We want a small two-wheel robot car for teaching coding, sold as a kit. The buyers are school districts and science clubs that run class sets, lend them out and pay for the repairs themselves. Pupils put it together and a technician keeps it alive, so whatever breaks should come off with hand tools, with no glue. Count on about 3,000 a year.

It lives on flat, light floors and tables. It has to follow a line of 19 mm black tape, turn on the spot, notice knocks and tilting, and do at least 0.25 m/s with 150 g of the pupils' own parts bolted on top. They'll use M3 screws, and we can't guess where. It runs at 6 V on household alkaline cells, no chargers, and should drive for 3 hours at about 3.3 W. Kids will hold a wheel while the motor runs, and they'll short something on the board; neither may kill it. Schools program it over their mini-B USB leads. It also takes our plug-in radio, which has two rows of ten pins at 2 mm pitch, 22 mm between the rows. Each robot is stored with its leads plugged in, in a tray compartment 210 x 200 x 130 mm, and should stay under 500 g with cells, without the pupils' parts.

Aim for 40 euros a kit in parts, with any tooling spread over three years. We have the usual set-up of an educational electronics firm: a workshop with mills, lathes, printers and a laser, sheet metal and casting suppliers nearby, moulders for plastic and rubber, board assembly, and the normal catalogues for hardware and components.

---

## What a classroom does to it

With 150 g on top the robot weighs 0.6 kg, or 5.9 N. I allow 0.6 N of drag on thin carpet and 0.9 N to reach 0.3 m/s in 0.2 s. That is 0.75 N per wheel, or 24 N mm on a 32.5 mm radius. The hard case is a held wheel: I estimate 0.12 N m there at a motor stall.

At 90 rpm a 65 mm wheel gives π × 65 × 1.5 = 306 mm/s. A 50 mm wheel would give 236 mm/s and miss the target.

## Where everything sits

| Question | Chosen | Alternative | Why it loses |
|---|---|---|---|
| Third support | Fixed ball caster at the rear | Swivelling wheel | Kicks sideways on each reversal |
| Levels | Two decks, the upper one over the wheels | One deck | The controller (96.5 mm) is wider than the 70 mm waist between the wheels. Turned lengthwise, it and the cells take 155 mm; a 195 mm deck, the most the tray allows with the lead behind it, leaves 40 mm for pupils |
| Plates | 3 mm PETG, laser cut | 1 mm steel | About 28,000 mm² of plate weighs 220 g instead of 107 g: 570 g in all |
| Plates | As above | 3 mm acrylic | Can crack in a fall from a table, and the splinters can cut a child |
| Plates | As above | Moulded chassis | Two large moulds to pay off at 3,000 a year |
| Reduction | Four gear meshes | One worm | At 45% efficiency against 81%, the motors need 1.8 times the power, and a pushed robot can't turn its gears |
| Gearmotor | Own gearbox on a bought motor | Finished unit | One stripped gear costs the school a whole unit |

The lower deck rests on the gearboxes, its underside at 43.7 mm. The upper deck's underside is at 71.7 mm, 6.7 mm over the tyres, so it keeps its full 110 mm width. The controller and cells leave 57 mm of its nose free but for the sensor leads, plus the space between the decks.

The cells sit 73 mm behind the axle. Their 92 g gives 6,700 g mm. A 150 g load reaches that only when it sits 45 mm ahead of the axle, so up to there the caster stays down at rest.

## 48:1 in a narrow gearbox

The motor lies lengthwise, which keeps each gearbox 18.7 mm wide. A crown gear turns the drive through a right angle, and all later gears share two axes 11.25 mm apart. Teeth 8:26, 9:36, 13:20 and 10:24 give 3.25 × 4 × 1.54 × 2.4 = 48.

The drive gives 78 N mm for short spells against the 24 needed. At a stall the last mesh carries 120 / 7.8 = 15.4 N. On a 2.65 mm face at module 0.65 and a form factor of 0.25, that is 36 MPa, against 65 MPa for acetal. Module 0.5 would raise it to 46 MPa, so only the two fast meshes use it.

The wheel overhangs, so the shaft's long bearing (8.8 mm) is on the wheel side. A wheel load of 2.9 N acts 17.5 mm beyond the start of the shaft's flats: 51 N mm over a 10 mm³ section modulus, or 5 MPa.

## Reading the tape

The outer sensors stand 11.3 mm either side of centre, 1.8 mm beyond the tape's edge, with the third over the tape. Their boards hang on 38 mm posts with undersides 4.1 mm up, so the 2 mm screw heads clear the floor by 2.1 mm, and by slightly less with 150 g on top. A hollow tyre that sagged that far would ground them; a 2.8 mm rib inside the tyre carries the tread on the rim instead.

An accelerometer board plugs onto a header on the controller for knocks and tilt.

## Six volts for three hours

3.3 W for 3 h is 9.9 Wh. Four AAA cells hold about 6 Wh at best, which rules them out. Four AA cells give 7 to 10 Wh at this draw, depending on the make, so three hours is at the edge. They lift out without tools.

The motor driver gives 1.2 A per channel for a motor that stalls at 1 A. A resettable fuse on the controller holds 1.25 A and trips at 2.5 A. Driving takes 3.3 / 6 = 0.55 A, and I estimate 4 A or more in a short.

Two stalled motors draw 2 A at a full 6 V, and 6 / (3 + 1.5) = 1.3 A with the 1.5 Ω in cells and leads that a 4 A short implies. Neither may trip that fuse, so each motor has its own on the controller, which holds 0.3 A against the 0.28 A of driving and trips at 0.6 A. I allow 1 Ω for each. Two stalled motors then get 6 / (3.5 + 1.5) = 1.2 A, or 0.6 A each, which leaves no margin for tripping. A motor that stays below that turns at most 0.6² × 6 = 2.2 W into heat, against 6 W at 1 A.

In driving, the fuse takes 0.28 V off the 6 - 0.28 × 6 = 4.3 V that turn the motor. The wheels drop from 90 to 84 rpm, and the robot to 0.29 m/s. The cells and leads take another 0.55 × 1.5 = 0.8 V, which leaves 67 rpm and 0.23 m/s.

## Pieces and how they are made

| Pieces | Material | Process | What it asks of the shape |
|---|---|---|---|
| Decks, 4 motor holders | PETG, 3 mm | Laser cut | Flat parts that key together |
| Rims, gear cases and covers, battery holder | ABS | Injection moulded | Draft, thin even walls |
| Gears, output shafts | Acetal | Injection moulded | Teeth drawn along the axis |
| Motor straps | TPU | Injection moulded | Eyes that stretch over lugs |
| Tyres | Natural rubber | Compression moulded | Must strip off a core |
| Contact links, solder tags | Brass, plated | Stamped | 0.2 mm flat blanks |
| Contact eyelets | Brass, plated | Cold headed | Tail rolled over in place |
| Controller, sensor and accelerometer boards | FR4 | Etched, reflowed | 1.6 mm boards |

Bought: size 130 motors, caster, standoffs, gear pins, springs, screws, nuts, connectors, motor fuses, leads, shrink sleeve and cells.

## Leads

Nine sensor jumpers rise through both decks to the controller. The right motor's pair passes a slot in the upper deck; the left pair goes round its edge. The battery lead leaves the holder at the rear and loops round the left side to the jack.

## Building and mending

Pupils drop the T-shaped holders into the lower deck and bolt each gearmotor between two of them. A notch in the deck keeps the upper nut from turning. Standoffs, wheels, caster and sensors follow, then the upper deck with its battery holder, the controller, the plugs and the cells. A wheel pulls off by hand. With the wheel off and the motor's leads unplugged, two screws free the gearmotor; unhooking the strap and taking out two more screws opens it.

## Check against the brief

| Target | Verdict |
|---|---|
| Tray 210 x 200 x 130 mm | Met: about 187 x 172 x 113 mm with leads |
| Under 500 g | To be tested; estimate 457 g |
| 0.25 m/s with 150 g | Missed by these estimates: 0.23 m/s at 67 rpm, and less on tired cells. It needs a motor wound for more speed, with motor fuses to suit; a lower reduction would draw more current and gain almost nothing |
| Turn on the spot | Met: separate drives and a ball caster |
| 6 V, 3.3 W, 3 h | 6 V met; 3 h missed with all but the best cells, as 7 to 10 Wh last 2.1 to 3.0 h at 3.3 W; draw and running time to be tested. Eight cells would bring the robot to 457 + 92 = 549 g, so we ask the buyer: may cells be changed within the 3 h? |
| 19 mm tape; knocks and tilt | To be tested |
| Held wheel | 36 MPa at the worst teeth; repeated stalls and motor heat to be tested |
| Short on the board | To be tested; missed for a short in the battery lead, which is unfused |
| M3 parts anywhere on top | Screws: met over the areas with 3.3 mm slots that the controller and cells leave uncovered. 150 g near the nose may lift the caster, above all in a hard stop: the balance of all parts, with braking, has to be worked out, then tested |
| Mini-B USB, radio | Sockets met: both are on the controller, the radio's with two rows of ten at 2 mm pitch, 22 mm apart; programming and radio link to be tested |
| Hand tools, no glue | Missed in part: motor leads are soldered, and battery contacts are riveted, so the holder is changed whole. Both are sold as spares with leads and plugs fitted, the motor with its pinion too, at a higher price; we ask the buyer whether that will do |
| 40 euros | Not shown: parts, and tooling spread over 9,000 kits, have to be costed before release; laser-cut plates without moulds and catalogue hardware serve it |

Trade-offs I accept, except the battery lead and the motor fuses, which must be put right:
- The PETG decks and holders are about 7 g heavier in all than acrylic ones, and less stiff.
- The low sensors will catch on a sill or the foot of a ramp.
- The battery lead stands out some 45 mm past the left tyre and can snag, so it has to be tied in closer.
- The gearbox screw heads clear the turning rim by only 0.8 mm, and the shaft's play takes part of that.
- A motor's fuse may not trip on tired cells, and in a warm room it may trip too early. Whether it trips soon enough to keep the motor cool, and whether the motor bears the 2.2 W if it doesn't, has to be tested. Holding 0.3 A is too close to the 0.28 A of driving: the controller needs fuses that hold more, and a cut-off that senses a stalled motor's current.
- A short in the lead ahead of the board is unfused. The main fuse must move into a pocket added to the battery holder, in series between two cells, where it guards the lead too. How it joins their contacts has to be worked out, and how much air keeps the heat of a tripped fuse off the ABS and the cells.
- Without encoders, unequal motors make the robot drift.
- The sensor posts use 4-40 screws among M3 ones.
- The gearmotor needs eight small moulds, which the saving on repairs has to justify.

The model that follows doesn't have the fuse in the battery holder yet. It can't be released before that fuse is in, the speed, the motor fuses and the loop of the battery lead are put right, the kit is costed, and the buyer has answered on the cells and the spares.

design.py (build123d, millimetres) builds the pieces and their assembly, and ends with product, the parts list, where each made piece names the folder of its shop programs. Its other words: bodies: what moves as one, the first standing still; joins: how the copies of a body hold; joints: a tree, each at 0 in the pose drawn; couples: gears, screws, belts and cables; rolls: how it runs on the floor; cables: drawn only; order: each copy with the way it comes from, and how far; show: about six seconds of the product at work; slack: loose by nature, but captive; along: threaded on before the wire is fixed; yearly: how many are made in a year; spec: the ratings, loads, sizes and flows of such a product; drives: what moves each axis; tools: tool points with their payload. Part 1 of 2:

FILE: design.py
"""A two-wheel educational robot on two slotted decks.

+x is the robot's left, the round nose points to -y, and the origin lies on the floor under the middle of the axle.
"""
import math
from functools import cache

from build123d import *


SIDES = (1, -1)  # left, right
BOTTOM = (Align.CENTER, Align.CENTER, Align.MIN)
TOP = (Align.CENTER, Align.CENTER, Align.MAX)
DRAFT = 1.0
FINE_DRAFT = 0.6
LEAD_IN = 0.3  # chamfer at the mouth of a bore

# ---- Fasteners
M3, M3_PITCH, M3_DRILL = 3.0, 0.5, 2.5
M3_CLEAR, M3_COARSE = 3.4, 3.6
PAN_M3 = (5.6, 2.4)  # ISO 7045 head: across, high
SUNK_M3 = 6.7  # ISO 10642 head
NUT_FLATS, NUT_H = 5.5, 2.4  # ISO 4032 M3
UNC4, UNC4_PITCH, UNC4_DRILL, UNC4_LENGTH = 2.845, 0.635, 2.25, 9.5  # 4-40 UNC x 3/8 in
PAN_UNC4 = (5.5, 2.0)
CASE_SCREW, CASE_SCREW_LENGTH, PAN_CASE = 2.0, 14, (3.8, 1.66)

# ---- Wheels
TYRE_D, TYRE_W = 65.0, 25.4
AXLE_Z = TYRE_D / 2
WHEEL_X = 50.6
WHEEL_TURN = 9
TYRE_WALL, SHOULDER_Z, SIDEWALL_R = 2.3, 10.8, 28.6
TREAD_DEEP, GROOVE_W, GROOVE_FLOOR, TREAD_DRAFT = 0.7, 0.9, 0.6, 9
DROPS, DROP_Z, DROP_R, DROP_TIP_R, DROP_LONG, DROP_START = 20, 5.4, 3.1, 0.8, 5.3, 7
NOTCHES, NOTCH_W, NOTCH_LONG = 30, 1.2, 3.0
RIM_W, FLANGE_R, FLANGE_T, SEAT_R = 24.8, 26.2, 1.2, 24.8
LIP_R, BARREL_R, LEDGE_R, LEDGE_Z = 24.3, 23.2, 22.0, (5.4, 6.9)
SPOKES, STAR_R, STAR_ROOT_R, STAR_FILLET = 5, 33.0, 9.6, 6.0
FACE_Z, SPOKE_END_Z, SPOKE_T, SPOKE_EDGE = 10.7, 8.7, 2.4, 0.6
DIMPLE_R, DIMPLE_D = 13.7, 1.2
DISH_R, DISH_FLOOR_R, DISH_Z, CAP_R, CAP_Z = 8.8, 5.6, 6.0, 4.4, 7.2
HUB_R, HUB_Z, HUB_CORE_R = 4.2, -17.2, 1.6
SOCKET_PLAY = (-0.01, 0.04)  # on the round, which centres the wheel, and across the flats; a hand pushes it on with about 60 N
CRUSH, CRUSH_R, CRUSH_PITCH = 0.05, 0.25, 2.4  # ribs in the hub that the shaft's flats crush
BEAD_GRIP = 0.7  # the tyre's beads and its inner rib are moulded this much under the seat's radius
TYRE_RIB, TYRE_RIB_ROOT = 2.8, 1.0  # a ring inside the tyre carries the tread on the rim's seat, and so keeps the line sensors off the floor
RIB_T, RIB_Z = 1.3, (-8.0, 0.0)

# ---- Gearmotor, in its own frame: the output shaft along z, the motor toward +x
CASE_H, CASE_W, CASE_NOSE, CASE_END, CASE_CORNER = 22.4, 18.7, -11.3, 25.0, 4.5
CASE_WALL, CASE_FLOOR, PARTITION = 1.3, 1.4, 1.5
FLOOR_Z = CASE_W / 2 - CASE_FLOOR
CRADLE_END, CRADLE_Z, CRADLE_PLAY = 36.3, 8.6, 0.1
TAB_X, TAB_W, TAB_T, TAB_HOLE = -16.0, 5.2, 1.3, 2.8
MOUNT_X, MOUNT_PITCH, MOUNT_HOLE, MOUNT_BOSS = 20.0, 17.5, 3.15, 5.2
CASE_SCREW_AT, SCREW_BOSS, SCREW_PAD, SCREW_SEAT_Z = (22.0, 4.8), 4.3, 5.9, 7.6
PEGS, PEG_D, PEG_H, PEG_BOSS, PEG_PLAY = [(-8.4, 8.3), (7.0, 9.2)], 1.6, 1.5, 3.7, 0.15
LUG_X, LUG_T, LUG_W, BARB, BARB_T = 30.0, 1.6, 5.0, 0.8, 0.9
LUG_WINDOW = (2.0, 6.0)
STRAP_T, STRAP_W, STRAP_TIP, STRAP_RING = 0.9, 8.8, 27.0, 14.0
EYE_W, EYE_LONG, EYE_WINDOW, STRAP_STRETCH = 11.0, 10.0, (5.0, 5.6), 0.4
BARB_Z = CRADLE_Z + STRAP_T + 0.25
MOTOR_D, MOTOR_FLATS, MOTOR_LONG, CAP_LONG = 20.0, 15.0, 25.0, 5.5  # size 130 motor
MOTOR_SHAFT, MOTOR_SHAFT_LONG, MOTOR_BOSS, MOTOR_REAR_BOSS = 2.0, 9.5, (6.0, 1.6), (10.0, 2.0)
TERMINAL_X, TERMINAL_Y, TERMINAL_Z = 21.5, 6.0, 8.6
SHAFT_D, SHAFT_FLATS, SHAFT_LONG, FLAT_LONG, SHAFT_CORE = 5.4, 3.7, 37.0, 8.0, 1.9  # TT wheel shaft
SHAFT_BOSS, COLLAR_D, SHAFT_WEB = 7.7, 7.0, 2.0
PILOT = 0.6  # how far the case's boss enters the second gear, which it centres until the shaft is in
PIN_D, PIN_LONG, PIN_Z, PIN_BOSS, NUB_H = 2.0, 16.0, -6.8, 4.2, 1.2
RUN, PIN_RUN, PIN_SEAT, END_PLAY, PRESS = 0.2, 0.15, 0.08, 0.15, 0.02
KNURLS, KNURL_D, KNURL_LONG = 8, 2.18, 3.5  # straight knurl on the motor's shaft

# ---- Gears: teeth, profile shift, addendum, dedendum and module of each; the long teeth stay in mesh with all play taken up
FINE, COARSE = 0.5, 0.65  # the last two meshes bear a held wheel: about 35 MPa at the root at a stall of 0.12 N m
PRESSURE, THINNING, ROOT_ROUND = 20, 0.05, 0.4
MOTOR_PINION, CROWN_TEETH = (8, 0.35, 0.9, 1.25, FINE), 26
CROWN_PINION, SECOND_WHEEL = (9, 0.45, 0.9, 1.45, FINE), (36, -0.45, 1.25, 1.2, FINE)
SECOND_PINION, THIRD_WHEEL = (13, 0.4, 1.0, 1.3, COARSE), (20, 0.5, 1.0, 1.25, COARSE)
THIRD_PINION, OUTPUT_WHEEL = (10, 0.3, 1.0, 1.3, COARSE), (24, 0.05, 1.05, 1.25, COARSE)
CENTRES = FINE * (CROWN_PINION[0] + SECOND_WHEEL[0]) / 2
MESH_1 = CROWN_TEETH / MOTOR_PINION[0]
MESH_2 = SECOND_WHEEL[0] / CROWN_PINION[0]
MESH_3 = THIRD_WHEEL[0] / SECOND_PINION[0]
MESH_4 = OUTPUT_WHEEL[0] / THIRD_PINION[0]  # 48:1 in all
CROWN_Z = (-4.4, -3.3, -2.8, -1.75, 2.5)  # back, web, tooth root, tooth tip, end of its pinion
CROWN_HUB = 6.0  # backs the pinion's teeth, as far up as the crown's
CROWN_SECTIONS = ((6.2, 0.9, 0.45), (7.0, 1.35, 0.37))  # radius, and a tooth's width there at root and tip
SECOND_Z = (-1.0, 1.0, 4.75)  # wheel from, wheel to, end of its pinion
THIRD_Z = (3.15, 4.5, 7.8)
OUTPUT_Z = (5.05, 7.7)
PINION_LONG = 4.5

# ---- Decks
DECK_T, DECK_W, DECK_GAP = 3.0, 110.0, 25.0
NOSE_Y, NOSE_R, TAPER_Y, TAIL_Y, TAIL_W = -67.5, 75.0, 75.0, 104.5, 79.0
NOSE_CENTRE = NOSE_Y + NOSE_R
LOWER_Z = AXLE_Z + CASE_H / 2
UPPER_Z = LOWER_Z + DECK_T + DECK_GAP
DECK_TOP = UPPER_Z + DECK_T
SLOT_W = 3.3
MOTOR_X = 22.65
WAIST_X = MOTOR_X + CASE_W / 2 + DECK_T
WHEEL_BAY = [(DECK_W / 2, -38.0), (44.5, -38.0), (40.0, -33.5), (WAIST_X, -33.5), (WAIST_X, 34.5), (41.0, 40.5), (DECK_W / 2, 40.5)]
T_ANGLES, T_BAR_R, T_STEM_R, T_BAR = (-40, -18, 0, 18, 40), 70.2, 60.5, 13.2
TAIL_NOTCH = (8.6, 1.8)
LEAD_SLOT_Y = 48.4
CASTER_Y, CASTER_PITCH = 85.0, 40.0
FRONT_POST = (T_STEM_R * math.sin(math.radians(T_ANGLES[-1])), NOSE_CENTRE - T_STEM_R * math.cos(math.radians(T_ANGLES[-1])))
REAR_POST, MID_POST = (34.0, 99.7), (0.0, 18.3)
SENSOR_POST, MID_SENSOR_POST = (11.3, -49.5), (0.0, NOSE_CENTRE - T_STEM_R)
SIDE_WIRES, MID_WIRES = (17.7, -43.1), (0.0, -43.5)
LOWER_HOLES = [(*REAR_POST, M3_CLEAR), (*MID_POST, M3_CLEAR), (CASTER_PITCH / 2, CASTER_Y, M3_CLEAR), (7.7, CASTER_Y, M3_CLEAR),
               (12.0, REAR_POST[1], M3_CLEAR), (0.0, 97.0, M3_CLEAR), (0.0, 41.7, M3_CLEAR), (*MID_WIRES, 7.5)]  # x, y, diameter
LOWER_SLOTS = [(29.5, 75.0, 4.5, 0), (14.7, 67.3, 14.0, -45), (0.0, -24.5, 22.0, 90), (20.2, -18.8, 22.5, -45)]  # x, y, length, angle
ENCODER_SLOT, MID_WINDOW = (6.0, 6.0, 23.5, 2.5), (34.0, 8.0, 6.0)  # x, wide, long, corner; y, wide, long
FIELD_Y, GRID = 15.0, 6.0  # the upper deck's pattern repeats behind this line
FIELD_ROW, SHORT_SLOT, LONG_SLOT = -42.6, 10.2, 13.0
CROSS_X, COLUMN_X, COLUMN_OFF, EDGE_X, EDGE_Y, CORNER_SLOT = 10.2, 20.2, 8.5, 44.8, -35.2, (40.2, -47.2, 9.0)
SLANT_X, SLANT_Y, SLANT_PITCH = 6.8, -21.6, 10.0
CENTRE_HOLES = [(-62.7, M3_CLEAR), (-51.3, 6.5), (-34.0, 5.0), (-17.8, 6.0)]
BRACKET_X, BRACKET_OFF, BRACKET_ARM, BRACKET_W = (10.0, 27.0, 45.0), 5.2, 6.5, 3.0
LADDER_X, LADDER_PITCH, LADDER_SLOT = (13.0, 29.0, 45.0), 7.0, 13.5
TAIL_HOLE = (40.3, 82.5)

# ---- Motor holders, standoffs and caster
HOLDER_W, HOLDER_HEAD, HOLDER_DROP, HOLDER_PLAY = 11.8, (16.0, 5.0), 13.5, 0.35
HOLDER_X = (MOTOR_X - (CASE_W + DECK_T) / 2, MOTOR_X + (CASE_W + DECK_T) / 2)
NUT_KEY = (3.0, 2.8)
STANDOFF_FLATS, STANDOFF_THREAD, BOARD_POST = 4.7, 7.0, 10.0
STANDOFF_CORNER = STANDOFF_FLATS / math.sqrt(3)
POST_D, POST_LONG, POST_THREAD = 6.35, 38.0, 9.5
MOUTH, EDGE_BREAK, RUN_OUT, DRILL_POINT = 0.15, 0.3, 1.5, 118
CASTER_BALL, CASTER_SHEET, CASTER_FLANGE_R, CASTER_EAR_R, CASTER_CUP = 15.0, 1.0, 16.0, 4.2, (13.5, 11.5, 8.2)
CASTER_Z = LOWER_Z - DECK_GAP

# ---- Battery holder: origin in the middle of its underside
CELL_D, CELL_LONG, CELL_PITCH = 14.3, 50.3, 14.8  # IEC LR6 (AA)
CELL_X = [(k - 1.5) * CELL_PITCH for k in range(4)]
TRAY_Y, TRAY_W, TRAY_H, TRAY_WALL, TRAY_CORNER = 72.6, 62.0, 16.0, 1.4, 6.0
CELL_Z = TRAY_WALL + 7.2
CELL_ROOM = TRAY_W / 2 - TRAY_WALL - CELL_X[-1]
END_WALL, END_EDGE, END_RIB = 1.8, 0.5, (1.1, 1.6, 3.0)  # thickness, edge radius; a rib's width, depth and sloping top
LINK_T, LINK_W = 0.2, 8.0  # links and tags lie between the end walls and the contacts
TAG_DROP, TAG_W, TAG_HOLE, TAG_FILLET = 5.4, 3.2, 1.0, 0.8
LEAD_BOSS, LEAD_PINCH = (4.2, 2.4), 0.2  # a sleeve on the rear wall grips each core of the lead
EYELET_D, EYELET_BORE, EYELET_HOLE, EYELET_ROLL, EYELET_RECESS = 3.0, 2.0, 3.1, (4.6, 0.45), (5.8, 0.3)
EYELET_HEAD, HEAD_RIM, HEAD_SLOPE = (4.4, 0.75), 0.15, 30  # a cone, up which the cell's pip slides
SPRING_WIRE, SPRING_R, SPRING_COILS = 0.6, (3.7, 2.6), 3  # mean radius at the base and at the tip; 1.66 N/mm and 0.04 ohm
SPRING_FITTED, SPRING_FREE = 3.8, 8.3  # 7.5 N on the cell, 5.6 N on the shortest LR6
TRAY_ROOM = CELL_LONG + SPRING_FITTED + EYELET_HEAD[1] + 2 * LINK_T
TRAY_LONG = TRAY_ROOM + 2 * END_WALL
CELL_WAYS = (-1, 1, -1, 1)  # where each cell's plus points along y; every spring hangs on an eyelet of its own
CONTACTS = [(x, end, end != way) for end in (-1, 1) for x, way in zip(CELL_X, CELL_WAYS)]  # x, the end wall, and whether it has a spring
LINKS = [(-CELL_PITCH, -1), (0, 1), (CELL_PITCH, -1)]  # x, and the end wall
TAGS = [CELL_X[-1], CELL_X[0]]  # plus and minus, on the rear wall
LIP_Y, LIP_ANGLE, LIP_WINDOW, SHUT_OFF = (8.0, 25.0), 50, 3.1, 3.5
SADDLE_Y, SADDLE_Z, SADDLE_T = 6.0, 4.6, 1.2
TRAY_SCREW_Y, TRAY_PAD = 12.5, (8.4, 0.9)

# ---- Boards
PCB_T, PITCH, PIN = 1.6, 2.54, 0.64  # 0.1 in headers
CONTACT_GRIP = 0.03  # how much closer a socket's contacts stand than its pin is thick
SOCKET = PIN - CONTACT_GRIP
BOARD, BOARD_CORNER, BOARD_HOLES, BOARD_HOLE = (96.5, 50.0), 2.5, (2 * BRACKET_X[-1], 44.4), 3.3
BOARD_Z = DECK_TOP + BOARD_POST
BOARD_TOP = BOARD_Z + PCB_T
# places on the mainboard, from its middle
SENSOR_X, SERVO_X, FRONT_ROW, REAR_ROW = 34.3, 21.6, -15.0, -4.8
HEADERS = [(s * x, y) for x, y in ((SENSOR_X, REAR_ROW), (SENSOR_X, FRONT_ROW), (SERVO_X, FRONT_ROW)) for s in SIDES]
RADIO_X, RADIO_Y, RADIO_PITCH = 11.0, -1.5, 2.0  # XBee socket
PORT_X, PORT_Y = 8.0, 20.0
FUSE, FUSE_AT = (4.5, 3.2, 0.9), (12.0, 12.5)  # size 1812, one beside each motor port
JACK_AT, USB_AT, PROGRAM_AT = (39.9, 9.8), (-43.4, 8.5), (-22.0, -5.5)
PAD_HOLE, USB_PEGS = 1.0, (4.4, 0.9)
PAD_FIELDS = {"left": (45.0, -8.6, 2, 5), "right": (-45.0, -8.6, 2, 5), "program": (*PROGRAM_AT, 2, 3),
              "motors": (0.0, PORT_Y + PITCH / 2, 2, 2), "battery": (30.5, 13.6, 1, 2)}  # x, y, columns, rows
HEADER_LIFT, HEADER_H, PIN_OUT, TAIL, SOCKET_H = 0.5, 2.5, 6.0, 3.6, 8.5
PLUG_W, PLUG_LONG = 2.5, 14.0
JACK, JACK_MOUTH, JACK_AXIS, JACK_FRONT, JACK_TOP = (14.7, 9.0, 11.0), 8.0, 6.5, 3.3, 6.0  # 5.5 x 2.1 barrel jack, Cliff FC681465S
JACK_PEGS, JACK_HOLE = [(2.9, 1.5), (-1.5, 2.0)], 2.0  # x and length of each peg's hole; their width
BARREL_D, BARREL_BORE, BARREL_LONG = 5.5, 2.1, 9.5
GRIP_D, GRIP_LONG, RELIEF_D, RELIEF_LONG, RELIEF_RIBS = 10.2, 15.5, (9.0, 7.0), 14.0, 4
LINE_W, LINE_NOSE, LINE_TAIL, LINE_HOLE, LINE_HEADER_Y = 7.6, 11.0, 13.2, 3.0, 11.2
LINE_Z = LOWER_Z - POST_LONG - PCB_T
ACCEL, ACCEL_AT = (11.0, 19.5), (-2.6, -5.4)  # its size, and its middle from the socket
ACCEL_Z = BOARD_TOP + HEADER_LIFT + HEADER_H + SOCKET_H
JUMPER_D, MOTOR_LEAD_D, BATTERY_LEAD_D = 1.4, 1.2, 1.9
SLEEVE, SLEEVE_WALL = ((64, 86, 57), (44, 101, 57)), 0.4  # from, to


def paired(*rows):
    """Each row, and its mirror image where it is off the centre line."""
    return [(s * r[0], *r[1:]) for r in rows for s in (SIDES if r[0] else (1,))]


def slope(angle):
    return math.tan(math.radians(angle))


def polar(r, angle):
    return r * math.cos(angle), r * math.sin(angle)


def section(*points):
    """A half section in (radius, z), to be revolved about z."""
    with BuildSketch(Plane.XZ) as half:
        with BuildLine():
            Polyline(*points, close=True)
        make_face()
    return half.sketch


def lead_in(d, z, way):
    """The chamfer at the mouth of a bore of diameter d that runs from z up (1) or down (-1)."""
    with BuildPart() as cone:
        revolve(section((0, z), (d / 2 + LEAD_IN, z), (d / 2 - LEAD_IN, z + 2 * way * LEAD_IN), (0, z + 2 * way * LEAD_IN)), Axis.Z)
    return cone.part


def facing(origin, way, x_dir=(0, 1, 0)):
    return Plane(origin, x_dir=x_dir, z_dir=way).location


DECK_POSTS = paired(FRONT_POST, REAR_POST, MID_POST)
CASTER_POSTS = paired((CASTER_PITCH / 2, CASTER_Y))
BOARD_POSTS = paired(*[(BOARD_HOLES[0] / 2, FIELD_Y + s * BOARD_HOLES[1] / 2) for s in SIDES])
LINE_POSTS = paired(SENSOR_POST, MID_SENSOR_POST)
TRAY_SCREWS = [(0.0, TRAY_Y + s * TRAY_SCREW_Y) for s in SIDES]


# ======== Chassis

def deck_outline():
    corner = NOSE_CENTRE - math.sqrt(NOSE_R**2 - (DECK_W / 2) ** 2)
    side = [(DECK_W / 2, corner), (DECK_W / 2, TAPER_Y), (TAIL_W / 2, TAIL_Y)]
    with BuildSketch() as outline:
        with BuildLine():
            Polyline(*side, *[(-x, y) for x, y in reversed(side)])
            ThreePointArc((-DECK_W / 2, corner), (0, NOSE_Y), side[0])
        make_face()
        fillet(outline.vertices(), 1.0)
    return outline.sketch


@cache
def make_lower_deck():
    stem = HOLDER_W + HOLDER_PLAY
    with BuildPart() as deck:
        extrude(deck_outline(), DECK_T)
        with BuildSketch():  # the left half of all cut-outs
            Polygon(*WHEEL_BAY[::-1], align=None)
            for x, y, d in LOWER_HOLES:
                with Locations((x, y)):
                    Circle(d / 2)
            for x, y, length, angle in LOWER_SLOTS:
                with Locations((x, y)):
                    SlotOverall(length, SLOT_W, rotation=angle)
            with Locations((Vector(SENSOR_POST) + Vector(SIDE_WIRES)) / 2):
                SlotCenterToCenter(math.dist(SENSOR_POST, SIDE_WIRES), SLOT_W, rotation=45)
            for angle in T_ANGLES[2:]:
                with Locations(Pos(0, NOSE_CENTRE) * Rot(0, 0, angle)):
                    with Locations((0, -T_BAR_R)):
                        SlotOverall(T_BAR, SLOT_W)
                    with Locations((0, -T_STEM_R)):
                        Circle(SLOT_W / 2)
                        Rectangle(SLOT_W, T_BAR_R - T_STEM_R, align=(Align.CENTER, Align.MAX))
            with Locations(*[(x, y) for x in HOLDER_X for y in (MOUNT_X, LEAD_SLOT_Y)]):
                Rectangle(DECK_T + HOLDER_PLAY, stem)
            with Locations((HOLDER_X[0] - DECK_T / 2, MOUNT_X)):  # takes a corner of the upper nut, which so can't turn
                Rectangle(*NUT_KEY, align=(Align.MAX, Align.CENTER))
            with Locations((ENCODER_SLOT[0], 0)):
                RectangleRounded(*ENCODER_SLOT[1:])
            with Locations((0, MID_WINDOW[0])):
                Rectangle(*MID_WINDOW[1:])
            with Locations((0, TAIL_Y)):
                Rectangle(TAIL_NOTCH[0], 2 * TAIL_NOTCH[1])
            mirror(about=Plane.YZ)
        extrude(amount=DECK_T, mode=Mode.SUBTRACT)
    return deck.part


def bracket_slot():
    """The L-shaped slot that lies round a mounting hole."""
    with BuildSketch() as slot:
        with Locations((BRACKET_OFF - BRACKET_ARM / 2, BRACKET_OFF)):
            SlotCenterToCenter(BRACKET_ARM, BRACKET_W)
        with Locations((BRACKET_OFF, BRACKET_OFF - BRACKET_ARM / 2)):
            SlotCenterToCenter(BRACKET_ARM, BRACKET_W, rotation=90)
    return slot.sketch


@cache
def make_upper_deck():
    columns = [COLUMN_X + k * GRID for k in range(3)]
    bracket_y = FIELD_Y - BOARD_HOLES[1] / 2
    with BuildPart() as deck:
        extrude(deck_outline(), DECK_T)
        with BuildSketch():  # one quarter of the pattern, mirrored twice
            with Locations((CROSS_X, FIELD_ROW)), GridLocations(0, GRID, 1, 5):
                SlotOverall(SHORT_SLOT, SLOT_W)
            with Locations(*[(x, FIELD_ROW) for x in columns], *[(x, bracket_y) for x in BRACKET_X]):
                Circle(M3_CLEAR / 2)
            with Locations(*[(x, FIELD_ROW + s * COLUMN_OFF) for x in columns for s in SIDES]):
                SlotOverall(SHORT_SLOT, SLOT_W, rotation=90)
            with Locations((EDGE_X, EDGE_Y), (EDGE_X + GRID, EDGE_Y)):
                SlotOverall(LONG_SLOT, SLOT_W, rotation=90)
            with Locations(*[(SLANT_X + k * SLANT_PITCH, SLANT_Y) for k in range(5)]):
                SlotOverall(LONG_SLOT, SLOT_W, rotation=45)
            with Locations(*[Pos(x, bracket_y) * Rot(0, 0, turn) for x in BRACKET_X for turn in (0, 180)]):
                add(bracket_slot())
            with Locations(*[(x, FIELD_Y - k * LADDER_PITCH) for x in LADDER_X for k in (0.5, 1.5)]):
                SlotOverall(LADDER_SLOT, SLOT_W)
            mirror(about=Plane.XZ.offset(-FIELD_Y))
            with Locations(CORNER_SLOT[:2]):
                SlotOverall(CORNER_SLOT[2], SLOT_W, rotation=90)
            with Locations(FRONT_POST, REAR_POST, MID_POST, TAIL_HOLE, *TRAY_SCREWS):
                Circle(M3_CLEAR / 2)
            for y, d in CENTRE_HOLES:
                with Locations((0, y)):
                    Circle(d / 2)
            mirror(about=Plane.YZ)
        extrude(amount=DECK_T, mode=Mode.SUBTRACT)
    return deck.part


@cache
def make_motor_holder():
    """A T that hangs by its head on the lower deck; the origin lies between the two bolt holes."""
    neck = CASE_H / 2 + DECK_T
    with BuildPart() as holder:
        with BuildSketch() as tee:
            with Locations((0, neck)):
                Rectangle(HOLDER_W, neck + HOLDER_DROP, align=(Align.CENTER, Align.MAX))
                Rectangle(*HOLDER_HEAD, align=(Align.CENTER, Align.MIN))
            rows = tee.vertices().group_by(Axis.Y)
            fillet(rows[0] + rows[-1], 2.0)
            with GridLocations(0, MOUNT_PITCH, 1, 2):  # wide, so that the gearbox is set against the deck before it is bolted
                Circle(M3_COARSE / 2, mode=Mode.SUBTRACT)
        extrude(amount=DECK_T)
    return holder.part


def tapped_hole(d, drill, thread, drilled):
    """Half section of a countersunk, tapped hole that runs up from z = 0."""
    mouth = d / 2 + MOUTH
    return section((0, 0), (mouth, 0), (d / 2, MOUTH), (d / 2, thread), (drill / 2, thread), (drill / 2, drilled), (0, drilled + drill / 2 / slope(DRILL_POINT / 2)))


def spacer(outline, radius, length, hole):
    """A bought spacer: broken edges, tapped from both ends."""
    with BuildPart() as post:
        extrude(outline, length)
        revolve(section((0, 0), (radius - EDGE_BREAK, 0), (radius + 1, EDGE_BREAK + 1), (radius + 1, length - EDGE_BREAK - 1), (radius - EDGE_BREAK, length), (0, length)),
                Axis.Z, mode=Mode.INTERSECT)
        revolve(hole, Axis.Z, mode=Mode.SUBTRACT)
        revolve(hole.mirror(Plane.XY.offset(length / 2)), Axis.Z, mode=Mode.SUBTRACT)
    return post.part


@cache
def make_standoff():
    return spacer(RegularPolygon(STANDOFF_CORNER, 6), STANDOFF_CORNER, DECK_GAP, tapped_hole(M3, M3_DRILL, STANDOFF_THREAD, STANDOFF_THREAD + RUN_OUT))


@cache
def make_board_standoff():
    """Tapped right through."""
    return spacer(RegularPolygon(STANDOFF_CORNER, 6), STANDOFF_CORNER, BOARD_POST, tapped_hole(M3, M3_DRILL, BOARD_POST - 2, BOARD_POST - 1.5))


@cache
def make_sensor_post():
    return spacer(Circle(POST_D / 2), POST_D / 2, POST_LONG, tapped_hole(UNC4, UNC4_DRILL, POST_THREAD, POST_THREAD + RUN_OUT))


@cache
def make_caster_cup():
    """Bought; the flange's face is z = 0 and the ball hangs below."""
    wide, neck, mouth = CASTER_CUP  # drawn solid, without the small balls inside
    ball_z = CASTER_BALL / 2 - CASTER_Z
    with BuildPart() as cup:
        with BuildSketch():
            with BuildLine():
                for s in SIDES:
                    a = math.acos((CASTER_FLANGE_R - CASTER_EAR_R) / (CASTER_PITCH / 2))
                    big, ear = Vector(polar(CASTER_FLANGE_R, a)), Vector(CASTER_PITCH / 2, 0) + Vector(polar(CASTER_EAR_R, a))
                    ThreePointArc((big.X, s * big.Y), (0, s * CASTER_FLANGE_R), (-big.X, s * big.Y))
                    ThreePointArc((s * ear.X, ear.Y), (s * (CASTER_PITCH / 2 + CASTER_EAR_R), 0), (s * ear.X, -ear.Y))
                    for t in SIDES:
                        Line((s * big.X, t * big.Y), (s * ear.X, t * ear.Y))
            make_face()
            with GridLocations(CASTER_PITCH, 0, 2, 1):
                Circle(M3_CLEAR / 2, mode=Mode.SUBTRACT)
        extrude(amount=-CASTER_SHEET)
        with BuildSketch(Plane.XZ):
            with BuildLine():
                FilletPolyline((wide, 0), (wide, -5), (neck, -6.5), (neck, ball_z - 1), (mouth, ball_z - 3), (0, ball_z - 3), radius=1.5)
                Polyline((0, ball_z - 3), (0, 0), (wide, 0))
            make_face()
        revolve(axis=Axis.Z)
        with Locations((0, 0, ball_z)):
            Sphere(CASTER_BALL / 2 + 0.04, mode=Mode.SUBTRACT)
    return cup.part


@cache
def make_caster_ball():
    with BuildPart() as ball:
        Sphere(CASTER_BALL / 2)
    return ball.part


# ======== Wheel: z along the axle, +z outward

def shaft_end(on_round=0.0, on_flats=0.0):
    """The section of the shaft's ends, round with two flats."""
    with BuildSketch() as end:
        Circle((SHAFT_D + on_round) / 2)
        Rectangle(2 * SHAFT_D, SHAFT_FLATS + on_flats, mode=Mode.INTERSECT)
    return end.sketch


@cache
def make_rim():
    half, shaft_tip = RIM_W / 2, MOTOR_X + SHAFT_LONG / 2 - WHEEL_X
    with BuildPart() as rim:
        # star of spokes with a dished middle
        revolve(section((0, CAP_Z), (CAP_R - 0.4, CAP_Z), (CAP_R, DISH_Z), (DISH_FLOOR_R, DISH_Z), (DISH_R, FACE_Z), (BARREL_R + 0.6, SPOKE_END_Z),
                        (BARREL_R + 0.6, SPOKE_END_Z - SPOKE_T), (DISH_R + 0.8, FACE_Z - SPOKE_T), (DISH_FLOOR_R + 1, DISH_Z - 1.8), (0, DISH_Z - 1.8)), Axis.Z)
        with BuildSketch() as star:
            Polygon(*[polar(STAR_ROOT_R if k % 2 else STAR_R, k * math.pi / SPOKES) for k in range(2 * SPOKES)], align=None)
            fillet([v for v in star.vertices() if Vector(v).length < BARREL_R], STAR_FILLET)
        extrude(amount=RIM_W, mode=Mode.INTERSECT)
        front = max(rim.faces().filter_by(GeomType.CONE), key=lambda f: f.bounding_box().max.Z + f.bounding_box().min.Z)
        fillet([e for e in front.outer_wire().edges() if Vector((e @ 0.5).X, (e @ 0.5).Y).length < BARREL_R], SPOKE_EDGE)
        dimple_z = FACE_Z + (SPOKE_END_Z - FACE_Z) * (DIMPLE_R - DISH_R) / (BARREL_R + 0.6 - DISH_R)
        with Locations((0, 0, dimple_z + 0.4 * DIMPLE_D)), PolarLocations(DIMPLE_R, SPOKES):
            Sphere(0.65 * DIMPLE_D, mode=Mode.SUBTRACT)
        # barrel with a flange at each edge of the tyre's seat
        revolve(section((LIP_R, half), (FLANGE_R - 0.3, half), (FLANGE_R, half - 0.3), (FLANGE_R, half - FLANGE_T), (SEAT_R, half - FLANGE_T),
                        (SEAT_R, FLANGE_T - half), (FLANGE_R, FLANGE_T - half), (FLANGE_R, -half), (BARREL_R + RIM_W * slope(FINE_DRAFT), -half),
                        (BARREL_R, LEDGE_Z[0]), (LEDGE_R + 0.1, LEDGE_Z[0]), (LEDGE_R, LEDGE_Z[1]), (BARREL_R, LEDGE_Z[1]),
                        (BARREL_R + 0.1, half - FLANGE_T), (LIP_R - 0.4, half - 0.7)), Axis.Z)
        # hub, and a rib behind each spoke
        revolve(section((0, HUB_Z), (HUB_R, HUB_Z), (HUB_R + (DISH_Z - HUB_Z) * slope(FINE_DRAFT), DISH_Z - 1), (0, DISH_Z - 1)), Axis.Z)
        with BuildPart(mode=Mode.PRIVATE) as rib:
            with BuildSketch(Plane.XY.offset(FACE_Z)):
                Rectangle(FLANGE_R, RIB_T, align=(Align.MIN, Align.CENTER))
            extrude(amount=RIB_Z[0] - FACE_Z, taper=FINE_DRAFT)
            extrude(section((HUB_R - 1, RIB_Z[0]), (HUB_R + 1, RIB_Z[0]), (BARREL_R + 0.6, RIB_Z[1]), (BARREL_R + 0.6, SPOKE_END_Z - 1),
                            (DISH_R + 0.4, FACE_Z - 1), (DISH_FLOOR_R + 0.4, DISH_Z - 1), (HUB_R - 1, DISH_Z - 1)), RIB_T, both=True, mode=Mode.INTERSECT)
        with PolarLocations(0, SPOKES):
            add(rib.part)
        # socket for the TT shaft: 5.4 with flats 3.7 apart
        extrude(Pos(0, 0, shaft_tip) * shaft_end(*SOCKET_PLAY), shaft_tip - HUB_Z, dir=(0, 0, -1), mode=Mode.SUBTRACT)
        chamfer(rim.faces().sort_by(Axis.Z)[0].inner_wires()[0].edges(), 0.4)
        with Locations((0, 0, shaft_tip)):
            with GridLocations(CRUSH_PITCH, SHAFT_FLATS + 2 * (CRUSH_R - CRUSH), 2, 2):
                rib_end = HUB_Z + 1.5 - shaft_tip
                add(revolve(section((0, 0), (CRUSH_R, 0), (CRUSH_R, rib_end), (CRUSH_R / 2, rib_end - 0.5), (0, rib_end - 0.5)), Axis.Z, mode=Mode.PRIVATE))
            Cone(HUB_CORE_R, HUB_CORE_R - 0.2, DISH_Z - 0.8 - shaft_tip, align=BOTTOM, mode=Mode.SUBTRACT)
    return rim.part


def teardrop(r, tip_r, length):
    a = math.acos((r - tip_r) / length)
    big, tip = polar(r, a), (length + tip_r * math.cos(a), tip_r * math.sin(a))
    with BuildSketch() as drop:
        with BuildLine():
            ThreePointArc(big, (-r, 0), (big[0], -big[1]))
            Line((big[0], -big[1]), (tip[0], -tip[1]))
            ThreePointArc((tip[0], -tip[1]), (length + tip_r, 0), tip)
            Line(tip, big)
        make_face()
    return drop.sketch


@cache
def make_tyre():
    """A hollow shell of 60 Shore A on an inner rib, with two chains of teardrops, a middle groove and notched shoulders."""
    crown, bead, bore = TYRE_D / 2, RIM_W / 2 - FLANGE_T, SEAT_R - BEAD_GRIP
    shoulder = math.sqrt(crown**2 - SHOULDER_Z**2)
    lining = polar(crown - TYRE_WALL, math.asin(SHOULDER_Z / crown) - 0.03)
    with BuildPart() as drops:
        for less, tip, draft, mode in ((0, DROP_TIP_R, -TREAD_DRAFT, Mode.ADD), (GROOVE_FLOOR, 0.45, TREAD_DRAFT, Mode.SUBTRACT)):
            with BuildSketch(Plane.YZ.offset(crown - 2 * TREAD_DEEP)):
                with Locations(((DROP_R - DROP_LONG - DROP_TIP_R) / 2, 0)):
                    add(teardrop(DROP_R - less, tip, DROP_LONG - less))
            extrude(amount=2 * TREAD_DEEP + 0.1, taper=draft, mode=mode)
        Sphere(crown - TREAD_DEEP, rotation=(0, 0, 180), mode=Mode.SUBTRACT)
    with BuildPart() as notches:
        with BuildSketch(Plane.YZ.offset(shoulder - TREAD_DEEP)):
            with GridLocations(0, 2 * SHOULDER_Z + 1, 1, 2):
                RectangleRounded(NOTCH_W, NOTCH_LONG, 0.4)
        extrude(amount=TYRE_WALL)
    with BuildPart() as tyre:
        with BuildSketch(Plane.XZ) as profile:
            with BuildLine():
                ThreePointArc((shoulder, -SHOULDER_Z), (crown, 0), (shoulder, SHOULDER_Z))
                ThreePointArc((lining[0], -lining[1]), (crown - TYRE_WALL, 0), lining)
                for s in SIDES:
                    RadiusArc((shoulder, s * SHOULDER_Z), (SIDEWALL_R, s * TYRE_W / 2), -s * 2.8)
                    Polyline((SIDEWALL_R, s * TYRE_W / 2), (FLANGE_R + 0.1, s * RIM_W / 2), (FLANGE_R + 0.1, s * bead), (bore, s * bead),
                             (bore, s * (bead - TYRE_WALL)), (FLANGE_R + 1, s * (bead - 1.6)), (lining[0], s * lining[1]))
            make_face()
            with Locations((bore, 0)):
                Rectangle(crown - TYRE_WALL / 2 - bore, TYRE_RIB, align=(Align.MIN, Align.CENTER))
            fillet([v for v in profile.vertices() if v.X > SIDEWALL_R and abs(v.Y) < TYRE_RIB], TYRE_RIB_ROOT)
            with Locations((crown, 0)):
                Rectangle(2 * TREAD_DEEP, GROOVE_W, mode=Mode.SUBTRACT)
        revolve(axis=Axis.Z)
        with PolarLocations(0, DROPS, DROP_START), Locations(*[Rot(0, s * math.degrees(math.asin(DROP_Z / crown)), 0) for s in SIDES]):
            add(drops.part, mode=Mode.SUBTRACT)
        with PolarLocations(0, NOTCHES, 3):
            add(notches.part, mode=Mode.SUBTRACT)
    return tyre.part


# ======== Gearmotor

def motor_section(grow=0.0, flats=MOTOR_FLATS):
    """The flat-sided outline of the motor, across its axis."""
    with BuildSketch() as can:
        Circle(MOTOR_D / 2 + grow)
        Rectangle(2 * MOTOR_D, flats + 2 * grow, mode=Mode.INTERSECT)
    return can.sketch


def case_outline(inset=0.0, end=CASE_END):
    with BuildSketch() as outline:
        with Locations((CASE_NOSE + inset, 0)):
            Rectangle(end - CASE_NOSE - inset, CASE_H - 2 * inset, align=(Align.MIN, Align.CENTER))
        fillet(outline.vertices().group_by(Axis.X)[0], CASE_CORNER - inset)
    return outline.sketch


def both_sides(*places):
    return [(x, s * y) for x, y in places for s in SIDES]


def core_pin(d, long=CASE_W / 2):
    """A cored hole up from z = 0 that has narrowed to d at its far end."""
    return Solid.make_cone(d / 2 + long * slope(FINE_DRAFT), d / 2, long)


@cache
def gear_shell():
    """What the two halves share: open at z = 0, with the motor's cradle, the strap's lug and the nose tab."""
    side = CASE_W / 2
    with BuildPart() as room:
        extrude(case_outline(CASE_WALL, CASE_END - PARTITION), FLOOR_Z, taper=FINE_DRAFT)
        for places, d in ((both_sides((MOUNT_X, MOUNT_PITCH / 2)), MOUNT_BOSS), (both_sides(CASE_SCREW_AT), SCREW_BOSS), (both_sides(*PEGS), PEG_BOSS)):
            with Locations(*places):
                Cone(d / 2, d / 2 + FLOOR_Z * slope(FINE_DRAFT), FLOOR_Z, align=BOTTOM, mode=Mode.SUBTRACT)
    with BuildPart() as cradle:
        extrude(Plane.YZ.offset(CASE_END - 1) * motor_section(CRADLE_Z - MOTOR_FLATS / 2), MOTOR_LONG)
        with BuildSketch():
            Rectangle(2 * CRADLE_END, 2 * CASE_H)
        extrude(amount=side, taper=FINE_DRAFT, mode=Mode.INTERSECT)
    with BuildPart() as seat:
        extrude(Plane.YZ.offset(CASE_END - 1) * motor_section(CRADLE_PLAY), MOTOR_LONG)
        with BuildSketch():
            with Locations((CASE_END, 0)):
                Rectangle(MOTOR_LONG, 2 * CASE_H, align=(Align.MIN, Align.CENTER))
        extrude(amount=side, taper=FINE_DRAFT, mode=Mode.INTERSECT)
    with BuildPart() as shell:
        extrude(case_outline(), side, taper=FINE_DRAFT)
        fillet([e for e in shell.edges().group_by(Axis.Z)[-1] if e.center().X < CASE_END - 1], 0.8)
        add(cradle.part)
        with BuildSketch() as tab:
            with Locations((TAB_X, 0)):
                Rectangle(CASE_NOSE - TAB_X + 1, TAB_W, align=(Align.MIN, Align.CENTER))
            fillet(tab.vertices().group_by(Axis.X)[0], 1.0)
            with Locations(((TAB_X + CASE_NOSE) / 2, 0)):
                Circle(TAB_HOLE / 2, mode=Mode.SUBTRACT)
        extrude(amount=TAB_T)
        with Locations((LUG_X, 0, 0)):
            Box(*LUG_WINDOW, 2 * side, align=(Align.MAX, Align.CENTER, Align.MIN), mode=Mode.SUBTRACT)
        extrude(section((LUG_X, CRADLE_Z - 0.5), (LUG_X + LUG_T + 0.9, CRADLE_Z - 0.5), (LUG_X + LUG_T - 0.7, BARB_Z + BARB_T), (LUG_X - BARB, BARB_Z + BARB_T),
                        (LUG_X - BARB, BARB_Z), (LUG_X, BARB_Z)), LUG_W / 2, both=True)
        add([room.part, seat.part], mode=Mode.SUBTRACT)
        with Locations(Plane.YZ.offset(CASE_END)):
            Cylinder(MOTOR_BOSS[0] / 2 + 0.03, 2 * (CASE_END - MOUNT_X), mode=Mode.SUBTRACT)
        with Locations(*both_sides((MOUNT_X, MOUNT_PITCH / 2))):
            add(core_pin(MOUNT_HOLE), mode=Mode.SUBTRACT)
    return shell.part


@cache
def make_gear_case():
    """The outer half, with the bosses that the gears rest on."""
    with BuildPart() as case:
        add(gear_shell())
        shaft_boss, pin_boss = END_PLAY - SECOND_Z[0] - PILOT, END_PLAY - CROWN_Z[0]
        for x, d, z in ((0, SHAFT_BOSS, shaft_boss), (CENTRES, PIN_BOSS, pin_boss)):
            with Locations((x, 0, z)):
                Cone(d / 2, d / 2 + (CASE_W / 2 - z) * slope(FINE_DRAFT), FLOOR_Z + 0.5 - z, align=BOTTOM)
        add([core_pin(SHAFT_D + RUN), lead_in(SHAFT_D + RUN + 2 * (CASE_W / 2 - shaft_boss) * slope(FINE_DRAFT), shaft_boss, 1)], mode=Mode.SUBTRACT)
        with Locations((CENTRES, 0)):
            Cylinder((PIN_D - PRESS) / 2, -PIN_Z, align=BOTTOM, mode=Mode.SUBTRACT)
            add(lead_in(PIN_D - PRESS, pin_boss, 1), mode=Mode.SUBTRACT)
        with Locations(*both_sides(*PEGS)):
            Cone(PEG_D / 2 - 0.15, PEG_D / 2, PEG_H, align=TOP)
        with Locations(*both_sides(CASE_SCREW_AT)):
            add(core_pin(0.76 * CASE_SCREW, FLOOR_Z), mode=Mode.SUBTRACT)
    return case.part


@cache
def make_gear_cover():
    """The inner half, with the sockets for the pegs and the seats of the two screws."""
    with BuildPart() as cover:
        add(gear_shell())
        with Locations(*[(x, y, SCREW_SEAT_Z - 1.2) for x, y in both_sides(CASE_SCREW_AT)]):
            Cone(SCREW_PAD / 2 - 0.3, SCREW_PAD / 2, FLOOR_Z - SCREW_SEAT_Z + 1.6, align=BOTTOM)
        with Locations(*both_sides((MOUNT_X, MOUNT_PITCH / 2))):
            add(core_pin(MOUNT_HOLE), mode=Mode.SUBTRACT)
        add([core_pin(SHAFT_D + RUN), lead_in(SHAFT_D + RUN, FLOOR_Z, 1)], mode=Mode.SUBTRACT)
        with Locations((CENTRES, 0, CASE_W / 2)):  # the nub that closes the gear pin's seat
            Cone(PIN_BOSS / 2, PIN_BOSS / 2 - 0.2, NUB_H, align=BOTTOM)
        with Locations((CENTRES, 0)):
            Cylinder((PIN_D + PIN_SEAT) / 2, PIN_Z + PIN_LONG + END_PLAY, align=BOTTOM, mode=Mode.SUBTRACT)
            add(lead_in(PIN_D + PIN_SEAT, FLOOR_Z, 1), mode=Mode.SUBTRACT)
        with Locations(*both_sides(*PEGS)):
            Cylinder((PEG_D + PEG_PLAY) / 2, PEG_H + 1, align=BOTTOM, mode=Mode.SUBTRACT)
            add(lead_in(PEG_D + PEG_PLAY, 0, 1), mode=Mode.SUBTRACT)
        with Locations(*both_sides(CASE_SCREW_AT)):
            add(core_pin(CASE_SCREW + 0.15), mode=Mode.SUBTRACT)
            with Locations((0, 0, SCREW_SEAT_Z)):
                Cylinder(PAN_CASE[0] / 2 + 0.1, CASE_W / 2, align=BOTTOM, mode=Mode.SUBTRACT)
    return cover.part


def gear_outline(teeth, shift, addendum, dedendum, module, z, phase=0.0):
    """Involute teeth with round roots at height z; one stands phase pitches past +x."""
    pitch, alpha = module * teeth / 2, math.radians(PRESSURE)
    base, tip, root = pitch * math.cos(alpha), pitch + module * (addendum + shift), pitch - module * (dedendum - shift)
    foot = root + module * ROOT_ROUND
    start = base if base > foot + 0.02 else foot
    thick = module * (math.pi / 2 + 2 * shift * math.tan(alpha)) - THINNING

    def flank(r, k, s):
        roll = math.acos(min(base / r, 1))
        return polar(r, 2 * math.pi * (k + phase) / teeth + s * (thick / (2 * pitch) + math.tan(alpha) - alpha - math.tan(roll) + roll))

    edges = []
    for k in range(teeth):
        for s in SIDES:
            edges.append(Edge.make_three_point_arc(*[flank(r, k, s) for r in (start, (start + tip) / 2, tip)]))
            if start > foot:
                edges.append(Edge.make_line(flank(foot, k, s), flank(start, k, s)))
        edges += [Edge.make_line(flank(tip, k, -1), flank(tip, k, 1)), Edge.make_three_point_arc(flank(foot, k, 1), flank(root, k + 0.5, 0), flank(foot, k + 1, -1))]
    with BuildSketch(Plane.XY.offset(z)) as outline:
        make_face(edges)
    return outline.sketch


def compound_gear(wheel, pinion, heights, bore, phase=0.0):
    with BuildPart() as gear:
        extrude(gear_outline(*wheel, heights[0], phase), heights[1] - heights[0], dir=(0, 0, 1))
        extrude(gear_outline(*pinion, heights[1], phase), heights[2] - heights[1], dir=(0, 0, 1))
        Cylinder(bore / 2, CASE_W, mode=Mode.SUBTRACT)
    return gear.part


@cache
def make_second_gear():
    """The shaft enters from the pinion's end; the recess in the back goes over the case's boss."""
    back, seat = SECOND_Z[0], SHAFT_BOSS / 2 + RUN
    with BuildPart() as gear:
        add(compound_gear(SECOND_WHEEL, SECOND_PINION, SECOND_Z, SHAFT_D + RUN))
        add(lead_in(SHAFT_D + RUN, SECOND_Z[2], -1), mode=Mode.SUBTRACT)
        with Locations((0, 0, back)):
            Cone(seat + LEAD_IN, seat, PILOT, align=BOTTOM, mode=Mode.SUBTRACT)
    return gear.part


@cache
def make_third_gear():
    with BuildPart() as gear:
        add(compound_gear(THIRD_WHEEL, THIRD_PINION, THIRD_Z, PIN_D + PIN_RUN, phase=0.5))
        add(lead_in(PIN_D + PIN_RUN, THIRD_Z[0], 1), mode=Mode.SUBTRACT)
    return gear.part


@cache
def make_crown_gear():
    back, web, root, tip, end = CROWN_Z
    inner, outer = CROWN_SECTIONS[0][0], CROWN_SECTIONS[1][0]
    with BuildPart() as tooth:
        for r, at_root, at_tip in CROWN_SECTIONS:
            with BuildSketch(Plane.YZ.offset(r)):
                Polygon((-at_root / 2, root), (at_root / 2, root), (at_tip / 2, tip), (-at_tip / 2, tip), align=None)
        loft(ruled=True)
    with BuildPart() as gear:
        revolve(section((0, back), (outer + 0.1, back), (outer + 0.1, root), (inner - 0.1, root), (inner - 0.4, web),
                        (CROWN_HUB / 2 + 0.1, web), (CROWN_HUB / 2, tip), (0, tip)), Axis.Z)
        with PolarLocations(0, CROWN_TEETH, 180 / CROWN_TEETH):
            add(tooth.part)
        extrude(gear_outline(*CROWN_PINION, tip), end - tip, dir=(0, 0, 1))
        with Locations((0, 0, end)):  # thrust face for the third gear
            Cylinder(PIN_D / 2 + 0.75, THIRD_Z[0] - END_PLAY - end, align=BOTTOM)
        Cylinder((PIN_D + PIN_RUN) / 2, CASE_W, mode=Mode.SUBTRACT)
        add(lead_in(PIN_D + PIN_RUN, back, 1), mode=Mode.SUBTRACT)
    return gear.part


@cache
def make_motor_pinion():
    with BuildPart() as pinion:
        extrude(gear_outline(*MOTOR_PINION, 0), PINION_LONG, dir=(0, 0, 1))
        Cylinder((MOTOR_SHAFT - PRESS) / 2, PINION_LONG, align=BOTTOM, mode=Mode.SUBTRACT)
        add(lead_in(MOTOR_SHAFT - PRESS, 0, 1), mode=Mode.SUBTRACT)
    return pinion.part


@cache
def make_output_shaft():
    half = SHAFT_LONG / 2
    with BuildPart() as shaft:
        Cylinder(SHAFT_D / 2, SHAFT_LONG - 2 * FLAT_LONG)
        extrude(shaft_end(), half, both=True)
        chamfer(shaft.edges().group_by(Axis.Z)[0] + shaft.edges().group_by(Axis.Z)[-1], 0.3)
        extrude(gear_outline(*OUTPUT_WHEEL, OUTPUT_Z[0]), OUTPUT_Z[1] - OUTPUT_Z[0], dir=(0, 0, 1))
        with Locations((0, 0, SECOND_Z[2] + END_PLAY)):  # thrust collar
            Cylinder(COLLAR_D / 2, FLOOR_Z - SECOND_Z[2] - 2 * END_PLAY, align=BOTTOM)
        for s in SIDES:  # cored from both ends
            revolve(section((0, s * SHAFT_WEB / 2), (SHAFT_CORE / 2 - 0.2, s * SHAFT_WEB / 2), (SHAFT_CORE / 2, s * half), (0, s * half)), Axis.Z, mode=Mode.SUBTRACT)
    return shaft.part

@cache
def make_gear_pin():
    with BuildPart() as pin:
        Cylinder(PIN_D / 2, PIN_LONG, align=BOTTOM)
        chamfer(pin.edges().filter_by(GeomType.CIRCLE), 0.2)
    return pin.part


def strap_inside(z):
    """How far a leg's inner face stands off the motor's axis; the legs splay by their draft."""
    return CRADLE_Z + (z + CRADLE_END - CASE_END) * slope(FINE_DRAFT)


@cache
def make_motor_strap():
    """In the motor's frame: a U round the end cap, with an eye for each lug. It is moulded short, and so pulls the motor home."""
    back, tip = -MOTOR_LONG, CASE_END - STRAP_TIP
    with BuildPart() as strap:
        for grow, mode in ((STRAP_T, Mode.ADD), (0, Mode.SUBTRACT)):
            with BuildSketch(Plane.YZ) as u:
                Polygon((-strap_inside(back) - grow, back - grow), (strap_inside(back) + grow, back - grow),
                        (strap_inside(tip) + grow, tip), (-strap_inside(tip) - grow, tip), align=None)
                fillet(u.vertices().group_by(Axis.Y)[0], 1.2 + grow)
            extrude(amount=STRAP_RING / 2, both=True, mode=mode)
        with BuildSketch(Plane.XZ) as leg:
            with Locations((0, tip)):
                RectangleRounded(EYE_W, EYE_LONG, 2.0, align=(Align.CENTER, Align.MAX))
            with Locations((0, tip - 1)):
                Rectangle(STRAP_W, 2 * MOTOR_LONG, align=(Align.CENTER, Align.MAX))
            with Locations((0, CASE_END - LUG_X - STRAP_STRETCH)):
                Rectangle(*EYE_WINDOW[::-1], align=(Align.CENTER, Align.MAX), mode=Mode.SUBTRACT)
        extrude(amount=MOTOR_D, both=True, mode=Mode.INTERSECT)
        with Locations((0, 0, back)):
            Cylinder(STRAP_RING / 2, STRAP_T, align=TOP)
            Cylinder(MOTOR_REAR_BOSS[0] / 2 + 0.15, STRAP_T, align=TOP, mode=Mode.SUBTRACT)
    return strap.part


# The bought motor: its shaft along +z from the front face, the terminals toward +y.

@cache
def make_motor_can():
    long, sheet, bore = MOTOR_LONG - CAP_LONG, 0.6, 13.4
    with BuildPart() as can:
        extrude(motor_section(), long, dir=(0, 0, -1))
        fillet(can.edges().group_by(Axis.Z)[-1], 0.8)
        Cylinder(MOTOR_BOSS[0] / 2, MOTOR_BOSS[1], align=BOTTOM)
        extrude(Pos(0, 0, -sheet) * motor_section(-sheet), long, dir=(0, 0, -1), mode=Mode.SUBTRACT)
        with BuildSketch(Plane.XY.offset(-3)):  # two curved magnets
            add(motor_section(-sheet / 2))
            Circle(bore / 2, mode=Mode.SUBTRACT)
            Rectangle(7, MOTOR_D, mode=Mode.SUBTRACT)
        extrude(amount=-12)
        Cylinder(MOTOR_SHAFT / 2 + 0.02, MOTOR_LONG, mode=Mode.SUBTRACT)
    return can.part


@cache
def make_motor_end_cap():
    front = CAP_LONG - MOTOR_LONG
    with BuildPart() as cap:
        extrude(Pos(0, 0, front) * motor_section(), CAP_LONG, dir=(0, 0, -1))
        fillet(cap.edges().group_by(Axis.Z)[0], 1.8)
        extrude(Pos(0, 0, front) * motor_section(-1.5), CAP_LONG - 1.5, dir=(0, 0, -1), mode=Mode.SUBTRACT)
        with Locations((0, 0, -MOTOR_LONG)):
            Cylinder(MOTOR_REAR_BOSS[0] / 2, MOTOR_REAR_BOSS[1], align=TOP)
        with Locations(*[(s * TERMINAL_Y, TERMINAL_Z, -TERMINAL_X) for s in SIDES]):  # solder tags
            Box(2.0, 2.0, 0.4, align=(Align.CENTER, Align.MAX, Align.CENTER))
        with Locations(*[(s * 2.25, 0, -TERMINAL_X) for s in SIDES]):  # leaf brushes
            Box(0.3, MOTOR_FLATS - 1, 1.5)
        Cylinder(MOTOR_SHAFT / 2 + 0.02, 3 * MOTOR_LONG, mode=Mode.SUBTRACT)
    return cap.part


@cache
def make_motor_rotor():
    with BuildPart() as rotor:
        with Locations((0, 0, MOTOR_SHAFT_LONG)):
            Cylinder(MOTOR_SHAFT / 2, MOTOR_SHAFT_LONG + MOTOR_LONG + 3.5, align=TOP)
        chamfer(rotor.edges().filter_by(GeomType.CIRCLE), 0.2)
        with BuildSketch(Plane.XY.offset(MOTOR_SHAFT_LONG - PINION_LONG + 0.3)):
            with PolarLocations(KNURL_D / 2, KNURLS):
                Polygon((0, 0), (-0.15, 0.1), (-0.15, -0.1), align=None)
        extrude(amount=KNURL_LONG)
        with BuildSketch(Plane.XY.offset(-5)):  # three laminated poles
            Circle(6.4)
            Circle(5.4, mode=Mode.SUBTRACT)
            with PolarLocations(6, 3, 60):
                Rectangle(3, 1.8, mode=Mode.SUBTRACT)
            with PolarLocations(3, 3):
                Rectangle(6, 1.8)
        extrude(amount=-8)
        with Locations((0, 0, -9)), PolarLocations(3.4, 3):  # windings
            Box(3, 5, 12)
        with Locations((0, 0, -0.7)):  # thrust bush
            Cylinder(1.6, 4.3, align=TOP)
        with Locations((0, 0, 1.6 - MOTOR_LONG)):  # commutator
            Cylinder(2.08, 6.5, align=BOTTOM)
    return rotor.part


# ======== Battery holder

def lip_window():
    """The room under one side lip, down through the floor, where the mould reaches the lip's underside."""
    wall, lean = CELL_X[-1] + CELL_ROOM, CELL_Z * slope(SHUT_OFF)
    with BuildPart() as window:
        for z, out, more in ((0, CELL_Z * slope(FINE_DRAFT), lean), (CELL_Z, 0, 0)):
            with BuildSketch(Plane.XY.offset(z)):
                with Locations((wall + out, sum(LIP_Y) / 2)):
                    Rectangle(LIP_WINDOW + out + more, LIP_Y[1] - LIP_Y[0] + 2 * more, align=(Align.MAX, Align.CENTER))
        loft(ruled=True)
    return window.part


def lip_side():
    with BuildSketch() as side:
        Polygon((LIP_Y[0], CELL_Z), (LIP_Y[1], CELL_Z), (LIP_Y[1] - 0.5, TRAY_H - 0.8), (LIP_Y[0] + 0.5, TRAY_H - 0.8), align=None)
        fillet(side.vertices().group_by(Axis.Y)[-1], 2.5)
    return side.sketch


def finger_notch():
    """The dip in a side wall between its two lips."""
    with BuildSketch() as notch:
        with Locations((0, CELL_Z)):
            RectangleRounded(2 * LIP_Y[0] - 1, 5.0, 2.4)
    return notch.sketch


def end_wall(x, end, off=0.0):
    """On the inside of the front (-1) or rear (1) wall, level with the cells' axes; z points toward the cells."""
    return facing((x, end * (TRAY_ROOM / 2 - off), CELL_Z), (0, -end, 0), (1, 0, 0))


def eyelet_seat(sprung):
    """The hole through an end wall, and the recess for the rolled end: deeper by the wire where the eyelet also clamps a spring."""
    wide, deep = EYELET_RECESS
    with BuildPart() as seat:
        Cylinder(EYELET_HOLE / 2, 2 * END_WALL)
        with Locations((0, 0, -END_WALL)):
            Cone(wide / 2 + 0.1, wide / 2, deep + sprung * SPRING_WIRE, align=BOTTOM)
    return seat.part


def lead_way():
    """The bore through the rear wall and its sleeve, behind a tag's solder hole."""
    bore, long = BATTERY_LEAD_D - LEAD_PINCH, END_WALL + LEAD_BOSS[1]
    with BuildPart() as way:
        with Locations((0, -TAG_DROP)):
            Cylinder(bore / 2, 2 * long)
            add(lead_in(bore, -long, 1))
    return way.part
